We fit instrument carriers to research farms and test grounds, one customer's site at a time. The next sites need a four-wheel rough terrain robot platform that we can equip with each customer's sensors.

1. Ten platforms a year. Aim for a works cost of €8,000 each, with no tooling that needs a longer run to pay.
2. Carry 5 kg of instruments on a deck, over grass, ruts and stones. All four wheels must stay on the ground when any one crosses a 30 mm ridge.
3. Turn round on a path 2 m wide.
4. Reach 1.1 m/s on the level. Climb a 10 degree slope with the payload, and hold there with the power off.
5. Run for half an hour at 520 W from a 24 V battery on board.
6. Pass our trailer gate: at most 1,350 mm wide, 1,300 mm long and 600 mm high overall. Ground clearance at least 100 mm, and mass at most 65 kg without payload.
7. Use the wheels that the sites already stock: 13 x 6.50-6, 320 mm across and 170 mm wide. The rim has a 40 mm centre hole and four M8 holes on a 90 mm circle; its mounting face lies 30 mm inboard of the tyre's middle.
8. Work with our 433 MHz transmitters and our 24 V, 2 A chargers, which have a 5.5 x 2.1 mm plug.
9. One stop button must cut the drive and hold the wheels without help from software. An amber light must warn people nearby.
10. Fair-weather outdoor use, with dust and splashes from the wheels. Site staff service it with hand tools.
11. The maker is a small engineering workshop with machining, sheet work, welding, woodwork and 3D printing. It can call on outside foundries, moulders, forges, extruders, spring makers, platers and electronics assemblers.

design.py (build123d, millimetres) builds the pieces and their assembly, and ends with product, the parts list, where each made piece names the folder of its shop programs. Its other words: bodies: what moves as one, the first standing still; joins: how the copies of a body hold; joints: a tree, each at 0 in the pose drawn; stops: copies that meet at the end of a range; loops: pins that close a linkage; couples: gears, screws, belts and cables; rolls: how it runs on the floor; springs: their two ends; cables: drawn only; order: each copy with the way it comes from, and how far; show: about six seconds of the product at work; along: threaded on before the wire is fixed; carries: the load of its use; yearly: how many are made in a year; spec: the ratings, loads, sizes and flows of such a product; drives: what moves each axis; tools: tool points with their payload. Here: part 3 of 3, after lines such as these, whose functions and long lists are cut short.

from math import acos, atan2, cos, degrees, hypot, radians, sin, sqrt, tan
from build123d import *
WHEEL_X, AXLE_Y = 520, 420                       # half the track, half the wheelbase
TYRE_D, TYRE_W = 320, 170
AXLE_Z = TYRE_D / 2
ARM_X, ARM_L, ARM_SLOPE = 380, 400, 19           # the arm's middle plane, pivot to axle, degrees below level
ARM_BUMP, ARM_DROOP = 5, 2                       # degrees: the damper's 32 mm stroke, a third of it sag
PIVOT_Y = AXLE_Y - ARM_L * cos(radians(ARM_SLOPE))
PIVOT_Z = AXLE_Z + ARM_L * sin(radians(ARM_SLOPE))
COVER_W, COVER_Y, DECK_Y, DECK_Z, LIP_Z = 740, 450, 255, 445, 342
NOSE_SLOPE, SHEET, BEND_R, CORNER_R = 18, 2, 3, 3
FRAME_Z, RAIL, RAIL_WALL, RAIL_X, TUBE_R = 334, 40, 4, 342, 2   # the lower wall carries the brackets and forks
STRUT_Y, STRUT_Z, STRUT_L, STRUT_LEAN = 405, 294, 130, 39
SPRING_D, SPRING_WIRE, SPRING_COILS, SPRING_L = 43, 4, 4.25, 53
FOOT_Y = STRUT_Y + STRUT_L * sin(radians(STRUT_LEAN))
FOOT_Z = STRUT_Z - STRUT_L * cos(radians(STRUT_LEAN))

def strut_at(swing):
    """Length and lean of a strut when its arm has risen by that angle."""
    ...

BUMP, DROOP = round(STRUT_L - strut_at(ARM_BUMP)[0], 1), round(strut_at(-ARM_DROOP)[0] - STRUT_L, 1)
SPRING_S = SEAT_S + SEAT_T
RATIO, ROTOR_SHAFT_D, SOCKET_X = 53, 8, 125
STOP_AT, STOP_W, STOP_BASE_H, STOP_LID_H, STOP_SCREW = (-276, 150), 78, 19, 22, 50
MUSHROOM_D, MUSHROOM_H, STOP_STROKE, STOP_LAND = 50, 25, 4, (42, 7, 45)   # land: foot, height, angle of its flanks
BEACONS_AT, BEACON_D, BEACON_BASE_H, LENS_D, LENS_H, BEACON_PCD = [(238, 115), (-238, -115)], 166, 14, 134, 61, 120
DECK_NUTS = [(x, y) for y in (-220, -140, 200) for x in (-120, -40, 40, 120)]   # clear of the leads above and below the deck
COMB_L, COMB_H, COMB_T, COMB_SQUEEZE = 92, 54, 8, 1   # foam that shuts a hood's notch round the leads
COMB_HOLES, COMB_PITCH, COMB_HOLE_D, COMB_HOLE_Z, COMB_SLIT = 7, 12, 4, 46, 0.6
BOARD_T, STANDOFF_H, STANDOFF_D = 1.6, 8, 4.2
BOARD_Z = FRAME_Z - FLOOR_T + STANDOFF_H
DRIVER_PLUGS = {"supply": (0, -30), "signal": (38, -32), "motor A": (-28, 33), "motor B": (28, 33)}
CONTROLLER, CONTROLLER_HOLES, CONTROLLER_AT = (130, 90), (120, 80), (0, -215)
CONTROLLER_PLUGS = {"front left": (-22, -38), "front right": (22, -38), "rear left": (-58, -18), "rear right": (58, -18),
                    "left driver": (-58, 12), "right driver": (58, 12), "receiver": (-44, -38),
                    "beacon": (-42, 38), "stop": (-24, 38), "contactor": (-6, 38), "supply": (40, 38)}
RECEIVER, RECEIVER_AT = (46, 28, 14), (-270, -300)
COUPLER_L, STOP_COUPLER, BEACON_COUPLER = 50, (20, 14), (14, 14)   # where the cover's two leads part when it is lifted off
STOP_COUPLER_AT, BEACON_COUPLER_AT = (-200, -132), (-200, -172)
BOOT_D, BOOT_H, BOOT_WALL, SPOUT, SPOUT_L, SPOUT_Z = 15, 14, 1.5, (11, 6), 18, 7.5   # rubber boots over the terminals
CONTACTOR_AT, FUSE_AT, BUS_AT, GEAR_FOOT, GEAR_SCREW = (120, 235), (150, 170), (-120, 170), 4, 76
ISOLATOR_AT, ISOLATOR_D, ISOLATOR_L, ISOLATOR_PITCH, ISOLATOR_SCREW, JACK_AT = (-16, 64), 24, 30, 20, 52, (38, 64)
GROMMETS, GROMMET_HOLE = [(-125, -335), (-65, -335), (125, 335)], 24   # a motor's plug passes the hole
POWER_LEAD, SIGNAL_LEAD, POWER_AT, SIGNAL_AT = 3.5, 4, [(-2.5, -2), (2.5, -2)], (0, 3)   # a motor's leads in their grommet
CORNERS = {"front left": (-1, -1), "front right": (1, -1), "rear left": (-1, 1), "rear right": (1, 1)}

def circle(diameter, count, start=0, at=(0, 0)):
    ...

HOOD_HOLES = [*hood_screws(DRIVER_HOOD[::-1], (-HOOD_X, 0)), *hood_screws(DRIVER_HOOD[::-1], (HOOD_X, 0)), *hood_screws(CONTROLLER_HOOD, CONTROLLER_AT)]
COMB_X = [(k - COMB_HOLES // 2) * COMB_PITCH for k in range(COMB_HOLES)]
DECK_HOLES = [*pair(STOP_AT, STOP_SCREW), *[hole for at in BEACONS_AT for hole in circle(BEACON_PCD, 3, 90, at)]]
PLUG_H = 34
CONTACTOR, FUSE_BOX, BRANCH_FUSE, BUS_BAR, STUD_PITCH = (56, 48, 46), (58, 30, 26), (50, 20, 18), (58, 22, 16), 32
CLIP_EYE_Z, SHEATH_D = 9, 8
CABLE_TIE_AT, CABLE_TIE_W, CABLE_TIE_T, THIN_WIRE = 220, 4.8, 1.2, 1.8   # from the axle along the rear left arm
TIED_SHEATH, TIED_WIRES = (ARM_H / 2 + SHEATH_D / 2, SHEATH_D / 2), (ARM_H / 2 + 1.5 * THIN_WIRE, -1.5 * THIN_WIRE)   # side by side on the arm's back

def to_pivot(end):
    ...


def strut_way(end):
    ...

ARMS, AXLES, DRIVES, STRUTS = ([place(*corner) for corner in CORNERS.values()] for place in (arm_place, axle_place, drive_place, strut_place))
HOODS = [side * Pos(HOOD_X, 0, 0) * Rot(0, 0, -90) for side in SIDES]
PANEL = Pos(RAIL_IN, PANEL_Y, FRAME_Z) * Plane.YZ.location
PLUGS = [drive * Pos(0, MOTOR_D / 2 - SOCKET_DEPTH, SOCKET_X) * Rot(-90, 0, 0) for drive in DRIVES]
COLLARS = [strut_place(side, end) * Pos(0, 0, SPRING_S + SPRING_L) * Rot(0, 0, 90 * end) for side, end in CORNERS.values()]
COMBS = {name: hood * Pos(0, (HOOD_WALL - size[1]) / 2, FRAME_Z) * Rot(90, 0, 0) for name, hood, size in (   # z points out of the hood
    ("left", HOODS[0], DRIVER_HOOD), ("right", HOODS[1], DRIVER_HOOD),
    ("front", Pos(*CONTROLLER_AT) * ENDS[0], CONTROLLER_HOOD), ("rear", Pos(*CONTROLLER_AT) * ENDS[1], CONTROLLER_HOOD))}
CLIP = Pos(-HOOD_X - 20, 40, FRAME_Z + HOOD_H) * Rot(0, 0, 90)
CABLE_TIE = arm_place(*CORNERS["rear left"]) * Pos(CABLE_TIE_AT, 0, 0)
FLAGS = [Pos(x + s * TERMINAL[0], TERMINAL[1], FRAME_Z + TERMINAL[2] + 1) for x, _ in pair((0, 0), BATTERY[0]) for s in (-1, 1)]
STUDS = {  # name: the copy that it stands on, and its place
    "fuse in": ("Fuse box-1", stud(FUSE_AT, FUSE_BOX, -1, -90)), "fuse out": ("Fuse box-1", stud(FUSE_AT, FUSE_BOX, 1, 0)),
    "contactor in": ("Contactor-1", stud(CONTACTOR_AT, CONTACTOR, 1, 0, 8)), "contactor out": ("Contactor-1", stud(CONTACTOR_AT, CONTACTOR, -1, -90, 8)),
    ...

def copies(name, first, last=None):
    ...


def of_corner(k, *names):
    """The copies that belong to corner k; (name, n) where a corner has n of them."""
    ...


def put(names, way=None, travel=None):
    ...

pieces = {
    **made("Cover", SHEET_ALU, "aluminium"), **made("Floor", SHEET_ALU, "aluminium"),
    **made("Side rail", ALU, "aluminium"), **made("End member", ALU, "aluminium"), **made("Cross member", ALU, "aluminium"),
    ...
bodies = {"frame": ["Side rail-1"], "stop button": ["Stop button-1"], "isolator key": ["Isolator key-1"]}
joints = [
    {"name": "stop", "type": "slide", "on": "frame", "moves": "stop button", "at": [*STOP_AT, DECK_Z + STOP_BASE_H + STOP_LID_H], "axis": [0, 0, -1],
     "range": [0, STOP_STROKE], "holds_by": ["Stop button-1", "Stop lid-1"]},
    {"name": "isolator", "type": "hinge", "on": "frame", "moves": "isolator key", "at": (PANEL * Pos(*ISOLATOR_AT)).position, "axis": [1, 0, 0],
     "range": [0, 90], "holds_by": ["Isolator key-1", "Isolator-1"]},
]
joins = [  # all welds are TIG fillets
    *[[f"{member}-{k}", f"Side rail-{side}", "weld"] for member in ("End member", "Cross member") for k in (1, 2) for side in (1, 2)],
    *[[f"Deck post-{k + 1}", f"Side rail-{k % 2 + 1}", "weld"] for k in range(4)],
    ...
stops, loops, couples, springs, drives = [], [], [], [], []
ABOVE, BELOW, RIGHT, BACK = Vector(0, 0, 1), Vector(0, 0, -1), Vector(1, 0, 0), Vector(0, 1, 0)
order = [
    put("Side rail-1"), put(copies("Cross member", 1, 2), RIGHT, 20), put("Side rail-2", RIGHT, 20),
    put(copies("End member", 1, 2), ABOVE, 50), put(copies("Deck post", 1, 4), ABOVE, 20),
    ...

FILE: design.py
for k, (corner, (side, end)) in enumerate(CORNERS.items()):
    arm, wheel, rotor, strut, rod = (f"{corner} {link}" for link in ("arm", "wheel", "rotor", "strut", "rod"))
    one = lambda name: f"{name}-{k + 1}"
    out, lengthwise, upward = Vector(side, 0, 0), to_pivot(end), strut_way(end)
    top, foot, axle = [side * ARM_X, end * STRUT_Y, STRUT_Z], [side * ARM_X, end * FOOT_Y, FOOT_Z], [side * ARM_X, end * AXLE_Y, AXLE_Z]
    bushes, inner_rings, outer_rings = (of_corner(k, (name, 2)) for name in ("Pivot bush", "Bearing inner ring", "Bearing outer ring"))
    tie_rods, tie_nuts = of_corner(k, ("Tie rod", 3)), of_corner(k, ("Tie nut", 9), ("End nut", 3))

    bodies[arm] = bushes + outer_rings + tie_rods + tie_nuts + of_corner(
        k, "Arm tube", "Pivot eye", "Knuckle", "Bearing housing", "Shaft seal", ("Housing screw", 6), "Motor plate", "Gearbox flange", "Gearbox ring", "Motor stator",
        "Brake", "Encoder", "Motor plug", ("Gearbox screw", 4), ("Plate screw", 3), "Motor ring", "End ring", "Lower ball", "Lower bolt", "Lower nut")
    bodies[wheel] = inner_rings + of_corner(
        k, "Wheel shaft", "Bearing spacer", "Hub spacer", "Hub key", "Wheel hub", "Hub washer", "Lock washer", "Hub bolt", "Rim", "Tyre", ("Wheel stud", 4), ("Wheel nut", 4),
        "Gearbox output", "Gearbox key")
    bodies[rotor] = of_corner(k, "Motor rotor", "Gearbox sun")
    bodies[strut] = of_corner(k, "Strut body", "Strut gland", "Preload collar", "Collar screw")
    bodies[rod] = of_corner(k, "Strut rod", "Strut foot", "Buffer", "Rebound buffer", "Spring")

    joints += [  # the ground moves an arm against its spring; it droops only where the ground falls away under its wheel
        {"name": arm, "type": "hinge", "on": "frame", "moves": arm, "at": [side * ARM_X, end * PIVOT_Y, PIVOT_Z], "axis": [end, 0, 0], "range": [-ARM_DROOP, ARM_BUMP],
         "holds_by": "load"},   # it floats where the wheel's load balances the spring
        {"name": wheel, "type": "hinge", "on": arm, "moves": wheel, "at": axle, "axis": [1, 0, 0]},
        {"name": rotor, "type": "hinge", "on": arm, "moves": rotor, "at": [side * SOCKET_X, *axle[1:]], "axis": [1, 0, 0]},
        {"name": strut, "type": "hinge", "on": "frame", "moves": strut, "at": top, "axis": [end, 0, 0],
         "range": [round(strut_at(swing)[1] - STRUT_LEAN, 1) for swing in (-ARM_DROOP, ARM_BUMP)]},
        {"name": rod, "type": "slide", "on": strut, "moves": rod, "at": foot, "axis": upward, "range": [-DROOP, BUMP]},
    ]
    loops.append({"between": [rod, arm], "at": foot, "axis": [1, 0, 0]})
    stops += [{"joint": joint, "at": at, "between": [one(piece), one("Strut gland")]}
              for joint, at, piece in ((arm, ARM_BUMP, "Buffer"), (arm, -ARM_DROOP, "Rebound buffer"), (rod, BUMP, "Buffer"), (rod, -DROOP, "Rebound buffer"))]
    couples.append({"follows": rotor, "drive": wheel, "ratio": RATIO, "between": [one("Gearbox sun"), one("Gearbox output")], "unit": True})
    springs.append({"copy": one("Spring"), "from": [rod, Vector(foot) + upward * SPRING_S], "to": [strut, Vector(foot) + upward * (SPRING_S + SPRING_L)]})
    # 0.24 N m x 53 x 0.75 at 5 A, twice that at the drivers' limit; 4000 rpm / 53 gives 1.26 m/s
    drives.append({"joint": wheel, "by": [one("Motor stator"), one("Motor rotor")], "rated": 9.5, "peak": 19, "speed": 450, "brake": True})
    joins += [[one("Arm tube"), one("Pivot eye"), "weld"], [one("Arm tube"), one("Knuckle"), "weld"],
              [one("Motor plug"), one("Motor stator"), "press"],   # pushed in and held by its own latch, which isn't drawn
              *[[bush, one("Pivot eye"), "press"] for bush in bushes], [one("Shaft seal"), one("Bearing housing"), "press"],
              *[[ring, one("Wheel shaft"), "press"] for ring in inner_rings], *[[one(buffer), one("Strut rod"), "press"] for buffer in ("Buffer", "Rebound buffer")],
              [one("Gearbox sun"), one("Motor rotor"), "glue"], *[[stud, one("Wheel hub"), "press"] for stud in of_corner(k, ("Wheel stud", 4))]]

    order += [
        {"group": f"{corner} shaft", "steps": [put(one("Wheel shaft")), put([outer_rings[0], inner_rings[0]], out, 150), put(one("Bearing spacer"), out, 140)]},
        {"group": f"{corner} spindle", "steps": [   # each bearing is pressed on by its inner ring
            put(one("Bearing housing")), put(f"@{corner} shaft", -out, 190), put([outer_rings[1], inner_rings[1]], out, 70),
            put(one("Hub spacer"), out, 60), put(one("Shaft seal"), out, 60)]},
        *[{"group": f"{rod} with nut", "steps": [put(rod), put(nut, out, 25)]} for rod, nut in zip(tie_rods, tie_nuts)],   # the nut, locked on, is the rod's head
        {"group": f"{corner} gearmotor", "steps": [
            put(of_corner(k, "Motor stator", "Motor rotor", "Brake", "Encoder")),
            put(of_corner(k, "Gearbox flange", "Gearbox ring", "Gearbox output", "Gearbox sun"), out, 35),
            put(one("Gearbox key"), lengthwise * -side * end, 10), put(one("Motor plate"), out, 40), put(of_corner(k, ("Gearbox screw", 4)), out, 25)]},
        {"group": arm, "steps": [
            put(one("Arm tube")), put(one("Pivot eye"), lengthwise, 20), put(one("Knuckle"), -lengthwise, 20),
            put(bushes[0], (-end, 0, 0), 20), put(bushes[1], (end, 0, 0), 20),
            put(f"@{corner} spindle", -out, 145), put(of_corner(k, ("Housing screw", 6)), out, 55),
            put(one("Hub key"), lengthwise * -side * end, 10),
            {"group": f"{corner} hub", "steps": [put(one("Wheel hub")), put(of_corner(k, ("Wheel stud", 4)), -out, 55)]}, put(f"@{corner} hub", out, 50),
            put(one("Hub washer"), out, 10), put(one("Lock washer"), out, 10), put(one("Hub bolt"), out, 25),
            put(f"@{corner} gearmotor", -out, 35), put(of_corner(k, ("Plate screw", 3)), -out, 25), *[put(f"@{rod} with nut", -out, 30) for rod in tie_rods],
            put(tie_nuts[3:6], -out, 60), put(one("Motor ring"), -out, 130),
            put(tie_nuts[6:9], -out, 50), put(one("End ring"), -out, 95), put(tie_nuts[9:], -out, 12)]},
        put(f"@{arm}", -lengthwise, 80), put(one("Pivot pin"), out, 95), put(one("Pivot washer"), -out, 25), put(one("Pivot nut"), -out, 25),
        {"group": strut, "steps": [
            put(of_corner(k, "Strut body", "Strut gland", "Strut rod", "Strut foot", "Buffer", "Rebound buffer", "Upper ball", "Lower ball")),
            put(one("Spring"), upward, 125), put(one("Preload collar"), upward, 75), put(one("Collar screw"), COLLARS[k].x_axis.direction, 15)]},
        {"put": [f"@{strut}"], "path": [ARMS[k].y_axis.direction * 28, out * 80]},
        put(of_corner(k, "Fork spacer", "Upper sleeve"), BACK * end, 40), put(one("Upper washer"), out, 10), put(one("Upper bolt"), out, 95),
        put(one("Upper nut"), -out, 20), put(one("Lower bolt"), out, 60), put(one("Lower nut"), -out, 20),
        put(one("Motor plug"), PLUGS[k].z_axis.direction, 15),
        put(of_corner(k, "Rim", "Tyre"), out, 80), put(of_corner(k, ("Wheel nut", 4)), out, 115),
    ]

bodies["rear left arm"].append("Cable tie-1")
joins.append(["Cable tie-1", "Arm tube-3", "tie"])

order += [
    put("Battery foam-1", BACK, 15), put("Battery foam-2", -BACK, 15), put("Battery-1", ABOVE, 90), put("Battery-2", ABOVE, 90),
    put(copies("Bar sleeve", 1, 2), ABOVE, 80), put("Battery bar-1", ABOVE, 40), put(copies("Bar screw", 1, 2), ABOVE, 95), put(copies("Bar nut", 1, 2), BELOW, 15),
    # The leads are plugged into the open boards and pressed into the combs; then boots and hoods go on.
    put(copies("Battery boot", 1, len(FLAGS)), BACK, 20), put(copies("Stud boot", 1, len(STUDS) - 2), ABOVE, 20), put(copies("Stud boot", len(STUDS) - 1, len(STUDS)), -RIGHT, 20),
    put([*copies("Driver hood", 1, 2), "Controller hood-1"], ABOVE, 90), put(copies("Hood screw", 1, len(HOOD_HOLES)), ABOVE, 75), put("Cable clip-1", ABOVE, 20),
    {"put": ["Cable tie-1"], "in_place": "tied"},
    {"group": "cover", "steps": [
        put("Cover-1"), put(["Stop base-1", "Stop lid-1", "Stop button-1"], ABOVE, 20), put([*copies("Beacon base", 1, 2), *copies("Beacon lens", 1, 2)], ABOVE, 20),
        put(copies("Deck nut", 1, len(DECK_NUTS)), ABOVE, 25),
        put(copies("Deck screw", 1, len(DECK_HOLES)), BELOW, 15)]},
    put("@cover", ABOVE, 120), put(copies("Cover screw", 1, 3), -BACK, 15), put(copies("Cover screw", 4, 6), BACK, 15),
]


def lead(d, colour, *stations, body="frame", riding=1):
    """A cable through stations on the frame, the last few of which (riding) may lie on another body. A station is a point, or (point, direction), as both ends are."""
    points = [Vector(s[0] if is_aimed(s) else s) for s in stations]
    ways = [Vector(s[1]) if is_aimed(s) else (points[k] - points[k - 1]).normalized() + (points[k + 1] - points[k]).normalized() for k, s in enumerate(stations)]
    owners = ["frame"] * (len(points) - riding) + [body] * riding
    return {"d": d, "finish": colour, "through": [[owner, [round(v, 1) for v in p], [round(v, 3) for v in way.normalized()]] for owner, p, way in zip(owners, points, ways)]}


def is_aimed(station):
    return isinstance(station, tuple) and len(station) == 2


def back(stations):
    """The same way, run from its other end."""
    return [(s[0], -Vector(s[1])) if is_aimed(s) else s for s in stations[::-1]]


def through_comb(comb, hole, aside=0):
    return [((COMBS[comb] * Pos(COMB_X[hole] + aside, COMB_HOLE_Z, z)).position, COMBS[comb].z_axis.direction) for z in (-COMB_T / 2, COMB_T / 2)]


def from_driver(side, name, hole, aside=0):
    """Up from a plug, out through the comb, and up again between hood and battery."""
    plug = (HOODS[side > 0] * Pos(DRIVER_PLUGS[name][0] + aside, DRIVER_PLUGS[name][1], BOARD_Z + BOARD_T + 2)).position
    comb = through_comb("right" if side > 0 else "left", hole)
    return [(plug, ABOVE), (plug + ABOVE * 12, ABOVE), *comb, (comb[1][0] + Vector(-side * 13, 0, 15), ABOVE)]


def from_controller(name, comb, hole, aside=0, in_hole=0):
    plug = Vector(CONTROLLER_AT[0] + CONTROLLER_PLUGS[name][0] + aside, CONTROLLER_AT[1] + CONTROLLER_PLUGS[name][1], BOARD_Z + BOARD_T + 2)
    return [(plug, ABOVE), (plug + ABOVE * 8, ABOVE), *through_comb(comb, hole, in_hole)]


def from_stud(name, aside=0):
    place = STUDS[name][1]
    return [((place * Pos(x, aside, SPOUT_Z)).position, place.x_axis.direction) for x in (2, SPOUT_L)]


def from_flag(k):
    return [(FLAGS[k].position + BACK * y, BACK) for y in (4, SPOUT_L)]


def into_coupler(at, section, end, aside=0):
    return Vector(at[0] + end * COUPLER_L / 2, at[1] + aside, FRAME_Z + section[1] / 2), RIGHT * -end


def motor_plug(corner, aside):
    place = PLUGS[list(CORNERS).index(corner)]
    return place.position + place.z_axis.direction * PLUG_H + aside, -place.z_axis.direction


def through_tie(at):
    return [((CABLE_TIE * Pos(x, *at)).position, -CABLE_TIE.x_axis.direction) for x in (CABLE_TIE_W, -CABLE_TIE_W)]


def on_cover(x, y, d):
    return x, y, DECK_Z + d / 2 + 0.8 - max(abs(y) - DECK_Y, 0) * tan(radians(NOSE_SLOPE))


def shifted(points, by):
    return [Vector(p) + by for p in points]


# Rails
#   24 V power, 40 A: two batteries in series > fuse box > isolator > contactor > both drivers (20 A each), back through the bus bar; 6 mm2 and 4 mm2.
#   24 V logic, 3 A: contactor's input stud > branch fuse 1 (5 A) > the controller's own fuse; feeds the 5 V converter, the beacons and the stop loop.
#   24 V safe, 1.6 A: the logic rail after the stop button's closed contact; feeds the contactor's coil, all four brakes and both drivers' gate supplies,
#     so the button cuts the drives twice over. It also precharges the drivers' capacitors, through 220 ohm each: the controller reads the power rail,
#     closes the contactor only above 90 %, and takes a rail that stays up after a stop for a welded contact.
#   5 V, 1 A: the controller's converter; microcontroller, encoders and receiver.
#   Charging, 2 A: main fuse > branch fuse 2 (5 A) > socket > bus bar, so it works with the isolator off.
# Loads
#   Motors, 5 A rated and 10 A peak each: four-quadrant bridges A and B of their side's driver, by a 15 A fuse and a 1.5 mm2 pair to the motor's plug.
#     The controller holds the peak, driving or braking, by a shunt in the motor's lead; comparators on the driver cut in at 11.6 A and at 93 C.
#   Brakes (0.25 A each) and encoders: the controller's four corner plugs, by the yellow leads (blue wires at the rear left) to the same plug.
#   Contactor coil: a low-side switch on the controller; both beacons share another. Stop button, receiver, drivers' signals: a plug each on the controller.
#   Stop, beacon and coil have plugs of three different families, and the cover's two leads part at couplers of different sizes, so none can be swapped.
RED, BLACK, YELLOW, BLUE, WHITE, GREY = "#a5202a rubber", "black rubber", "#c9bd4a rubber", "#2a4fa8 rubber", "#d8d8d8 rubber", "#55607a rubber"
jack = ((PANEL * Pos(*JACK_AT, -13)).position, RIGHT)
cables = [
    lead(5, BLACK, *from_flag(1), (-19, 120, 400), (0, 138, 400), (19, 120, 400), *back(from_flag(2))),
    lead(5, RED, *from_flag(3), *back(from_stud("fuse in"))),
    lead(5, BLACK, *from_flag(0), *back(from_stud("bus left"))),
    lead(5, RED, *from_stud("fuse out", 2), ((262, 171, 361), RIGHT), *back(from_stud("isolator in"))),
    lead(5, RED, *from_stud("isolator out"), ((264, 192, 361), (-1, 0.3, 0)), (215, 218, 374), *back(from_stud("contactor in", -2))),
    lead(4, RED, *from_stud("fuse out", -2.7), (200, 153, 363), *back(from_stud("charge in"))),
    lead(2.5, RED, *from_stud("charge out"), (266, 178, 352), (270, 215, 358), (284, 231, 390), jack),
    lead(4, RED, *from_stud("contactor in", 2.7), ((180, 268, 374), (0, 1, -0.6)), *back(from_stud("logic in"))),
    lead(2.5, BLACK, *from_stud("bus right", 2.5), (-50, 195, 356), (0, 290, 350), (90, 322, 350), (190, 305, 362), (255, 245, 398), jack),
    lead(4, RED, *from_stud("contactor out", 2.5), (125, 170, 412), (185, 90, 422), (202, 40, 418), *back(from_driver(1, "supply", 2, -3.6))),
    lead(4, RED, *from_stud("contactor out", -2.5), (60, 170, 410), (-80, 90, 426), (-172, 14, 433), ((-202, -10, 416), (-0.25, -0.2, -1)), *back(from_driver(-1, "supply", 2, -3.6))),
    lead(4, BLACK, *from_stud("bus right", -2.5), (-30, 160, 380), (50, 95, 418), (172, 24, 432), ((202, 2, 416), (0.25, -0.2, -1)), *back(from_driver(1, "supply", 3, 3.6))),
    lead(4, BLACK, *from_stud("bus middle", -2.5), (-128, 120, 392), (-150, 78, 418), (-184, 30, 428), ((-203, 3, 414), (-0.1, -0.3, -1)), *back(from_driver(-1, "supply", 3, 3.6))),
    lead(2.5, RED, *from_controller("supply", "rear", 2, -2), (16, -125, 398), (24, -85, 419), (40, 0, 422), (56, 110, 412), (62, 230, 378), (66, 275, 364), *back(from_stud("logic out"))),
    lead(2.5, BLACK, *from_controller("supply", "rear", 1, 2), (24, -125, 402), (10, -85, 424), (-50, 10, 423), (-105, 88, 416), (-116, 125, 382), *back(from_stud("bus middle", 2.5))),
    lead(4, BLACK, *from_controller("contactor", "rear", 3), (0, -125, 398), (4, -85, 419), (16, 0, 428), (40, 100, 426), (90, 170, 385),
         ((CONTACTOR_AT[0] - 12, CONTACTOR_AT[1] - CONTACTOR[1] / 2, 365), BACK)),
    lead(4, WHITE, *from_controller("receiver", "front", 3), (-14, -300, 372), (-60, -306, 352), (-150, -300, 344), ((RECEIVER_AT[0] + RECEIVER[0] / 2, RECEIVER_AT[1], FRAME_Z + 8), -RIGHT)),
    lead(4, BLUE, *from_controller("left driver", "rear", 6), (-44, -128, 398), (-80, -82, 421), (-150, -5, 428), (-186, 24, 422), *back(from_driver(-1, "signal", 6))),
    lead(4, BLUE, *from_controller("right driver", "rear", 0), (46, -128, 398), (90, -88, 421), (160, -52, 425), (186, -42, 419), *back(from_driver(1, "signal", 6))),
    lead(3.5, GREY, *from_controller("stop", "rear", 4), (-28, -130, 372), (-90, -124, 350), into_coupler(STOP_COUPLER_AT, STOP_COUPLER, 1)),
    lead(4, BLACK, *from_controller("beacon", "rear", 5), (-42, -138, 374), (-100, -146, 354), into_coupler(BEACON_COUPLER_AT, BEACON_COUPLER, 1)),
    lead(3.5, GREY, ((STOP_AT[0] - 12, STOP_AT[1] - STOP_W / 2 + 4, DECK_Z + 13), -BACK), (-298, 88, 454), on_cover(-335, 68, 4), on_cover(-366, 55, 5), (-388, 42, 436), (-376, 20, 420),
         (-315, -45, 428), (-298, -105, 402), (-272, -130, 356), into_coupler(STOP_COUPLER_AT, STOP_COUPLER, -1)),
]


def through_grommet(route, grommet):
    """The route, and its bend down through the floor."""
    lead_in = Vector(grommet) + (Vector(route[-1][:2]) - Vector(grommet)).normalized() * 16
    return [*route, lead_in + ABOVE * 384, *[(*grommet, z) for z in (356, 338, 327, 310)]]


# Each motor's leads: from its driver and from the controller to a grommet, then in a slack loop to the plug.
drip_loop = [(-116, -341, 278), (-104, -372, 258), (-116, -412, 268), (-126, -444, 254)]
MOTOR_HOLES = {"motor A": (0, 1), "motor B": (4, 5)}
for corner, grommet, output, inside, hole, sensing, hanging in (
        ("front left", GROMMETS[0], "motor A", [(-202, -58, 418), (-204, -160, 404), (-175, -270, 388)], 4, [(-6, -302, 388), (-70, -306, 396)], drip_loop),
        ("front right", GROMMETS[1], "motor B", [(204, -50, 427), (190, -170, 406), (80, -325, 388)], 5, [(10, -312, 384)],
         [(-66, -364, 256), (-30, -398, 224), (25, -420, 218), (95, -446, 240)]),
        ("rear right", GROMMETS[2], "motor A", [(212, 58, 418), (228, 135, 402), (225, 220, 394), (185, 295, 390)], 6,
         [(62, -298, 382), (98, -268, 388), (102, -190, 404), (88, -90, 428), (75, 90, 430), (46, 200, 404), (75, 285, 392)], [(-x, -y, z) for x, y, z in drip_loop])):
    for colour, at, power_hole in zip((RED, BLACK), POWER_AT, MOTOR_HOLES[output]):
        route = shifted(through_grommet(inside, grommet) + hanging, Vector(at))
        cables.append(lead(POWER_LEAD, colour, *from_driver(CORNERS[corner][0], output, power_hole, at[0]), *route, motor_plug(corner, Vector(at[0], -1, 0)), body=f"{corner} arm"))
    route = shifted(through_grommet(sensing, grommet) + hanging, Vector(SIGNAL_AT))
    cables.append(lead(SIGNAL_LEAD, YELLOW, *from_controller(corner, "front", hole), *route, motor_plug(corner, Vector(0, 2.5, 0)), body=f"{corner} arm"))

# The rear left motor's leads leave by the open flank: its power pair, in a black sheath from the clip on, and a bundle of thin wires that hangs under the pivot bracket.
# Both are tied to the arm, so that neither the loop before the tie nor the length behind it can reach the tyre.
clip_eye = CLIP.position + ABOVE * CLIP_EYE_Z
sheath = [clip_eye + RIGHT * 12, clip_eye - RIGHT * 12, (-338, 49, 418), (-415, 98, 398), (-482, 158, 358), (-468, 178, 316), (-410, 186, 280)]
behind_tie = [(-366, 275, 251), (-290, 350, 256), (-170, 435, 262)]
for colour, aside, hole in zip((RED, BLACK), (-1.8, 1.8), MOTOR_HOLES["motor B"]):
    on_arm = [*through_tie((TIED_SHEATH[0], TIED_SHEATH[1] + aside)), *shifted(behind_tie, Vector(0, aside, 0)), motor_plug("rear left", Vector(0, aside, 0))]
    cables.append(lead(POWER_LEAD, colour, *from_driver(-1, "motor B", hole, aside), *shifted([(-222, 24, 414), *sheath], Vector(0, aside, 0)), *on_arm,
                       body="rear left arm", riding=len(on_arm)))
on_arm = [*through_tie(TIED_SHEATH), *behind_tie, motor_plug("rear left", Vector(0, 0, 0))]
cables.append(lead(SHEATH_D, BLACK, (sheath[0], -RIGHT), *sheath[1:], *on_arm, body="rear left arm", riding=len(on_arm)))
for k, (colour, in_tie) in enumerate(zip((BLUE, WHITE, BLUE, BLUE, BLACK, BLUE), circle(2 * THIN_WIRE, 6, 0, TIED_WIRES))):   # two wires to a hole of the comb
    wide, sag = Vector(0, 5 - 2 * k, 0), 7 * k
    on_arm = [*through_tie(in_tie), (-355, 268, 246 + k), (-280, 338, 244 + k), (-160, 425, 246 + k), motor_plug("rear left", Vector(k - 2.5, -3, 0))]
    cables.append(lead(THIN_WIRE, colour, *from_controller("rear left", "front", k // 2, 0, (k % 2 - 0.5) * THIN_WIRE),
                       *shifted([(-56, -290, 380), (-120, -272, 376), (-310, -218, 386), (-362, -212, 382), (-380, -190, 335), (-408, -135, 304)], wide),
                       (-424, -85, 272 - k), (-426, 25, 258 - sag), (-424, 110, 268 - sag), (-406, 150, 288 - k), (-381, 182, 276 - k / 2), *on_arm,
                       body="rear left arm", riding=len(on_arm)))

# Shrunk sleeves thicken the leads that are thinner than their holes in the combs.
cables += [lead(COMB_HOLE_D, BLACK, *through_comb(comb, hole))
           for comb, holes in (("front", (0, 1, 2)), ("rear", (1, 2, 4)), ("left", (0, 1, 4, 5)), ("right", (0, 1, 4, 5))) for hole in holes]

# The first beacon's two cores run in a black sleeve along the deck's rear edge into the second one's base, are spliced there, and go on to the left flank.
beacon_exit, splice_in, splice_out = [((at[0] + x, at[1] + y, DECK_Z + 6), way) for at, x, y, way in (
    (BEACONS_AT[0], 72, 40, (1, 0.7, 0)), (BEACONS_AT[1], 41, 71, (-0.5, -0.87, 0)), (BEACONS_AT[1], -71, 42, (-1, 0.3, 0)))]
sleeved = [on_cover(x, y, 9) for x, y in ((338, 195), (310, 238), (220, 246), (90, 246), (-60, 246), (-150, 228), (-196, 165), (-196, 90), (-188, 15))]

bare = [on_cover(x, y, 9) for x, y in ((-342, -80), (-372, -104))]
for d, colour, aside in ((4, YELLOW, 1), (3, BLACK, -1.5)):
    cables.append(lead(d, colour, beacon_exit, *shifted(sleeved, Vector(0, aside, aside)), splice_in))
    cables.append(lead(d, colour, splice_out, *shifted(bare + [(-388, -126, 436), (-380, -134, 412), (-335, -148, 398), (-275, -168, 356)], Vector(0, aside, aside)),
                       into_coupler(BEACON_COUPLER_AT, BEACON_COUPLER, -1, 2 * aside)))
cables.append(lead(9, BLACK, beacon_exit, *sleeved, splice_in))

# The receiver's aerial hangs out of the left flank, clear of the metal cover.
cables.append(lead(1.5, BLACK, ((RECEIVER_AT[0] - RECEIVER[0] / 2, RECEIVER_AT[1], FRAME_Z + 8), -RIGHT), (-310, -292, 362), (-330, -278, 384), (-366, -256, 382), (-398, -216, 328),
                   (-410, -165, 276), ((-412, -145, 220), BELOW)))

wheels = [f"{corner} wheel" for corner in CORNERS]
riding_over = lambda raised: {f"{corner} arm": 0.9 * ARM_BUMP * (corner == raised) for corner in CORNERS}
product = {
    "name": "Four-wheel rough terrain robot platform",
    "yearly": 10,
    "pieces": pieces, "bodies": bodies, "joins": joins, "joints": joints, "stops": stops, "loops": loops, "couples": couples,
    "springs": springs, "drives": drives, "cables": cables, "order": order,
    "rolls": {"along": [0, -1, 0], "wheels": [[wheel, f"Tyre-{k + 1}"] for k, wheel in enumerate(wheels)]},
    "tools": [{"on": "Cover-1", "at": [0, 0, DECK_Z], "payload_kg": 5}],
    "carries": [{"on": ["Cover-1"], "newtons": 50}],
    "show": [
        {"move": {"roll": 200}, "seconds": 0.7, "steady": True},
        *[{"move": {"roll": 400 + 200 * k, **riding_over(corner)}, "seconds": 0.7, "steady": True} for k, corner in enumerate([*CORNERS, None])],
        {"move": {"roll": 0}, "seconds": 1.8}, {"move": {"stop": STOP_STROKE}, "seconds": 0.4},
    ],
    "spec": {"grams": 59000, "size": [2 * WHEEL_X + TYRE_W, 2 * AXLE_Y + TYRE_D, DECK_Z + BEACON_BASE_H + LENS_H], "volts": 24, "watts": 520, "run_hours": 0.5},
}
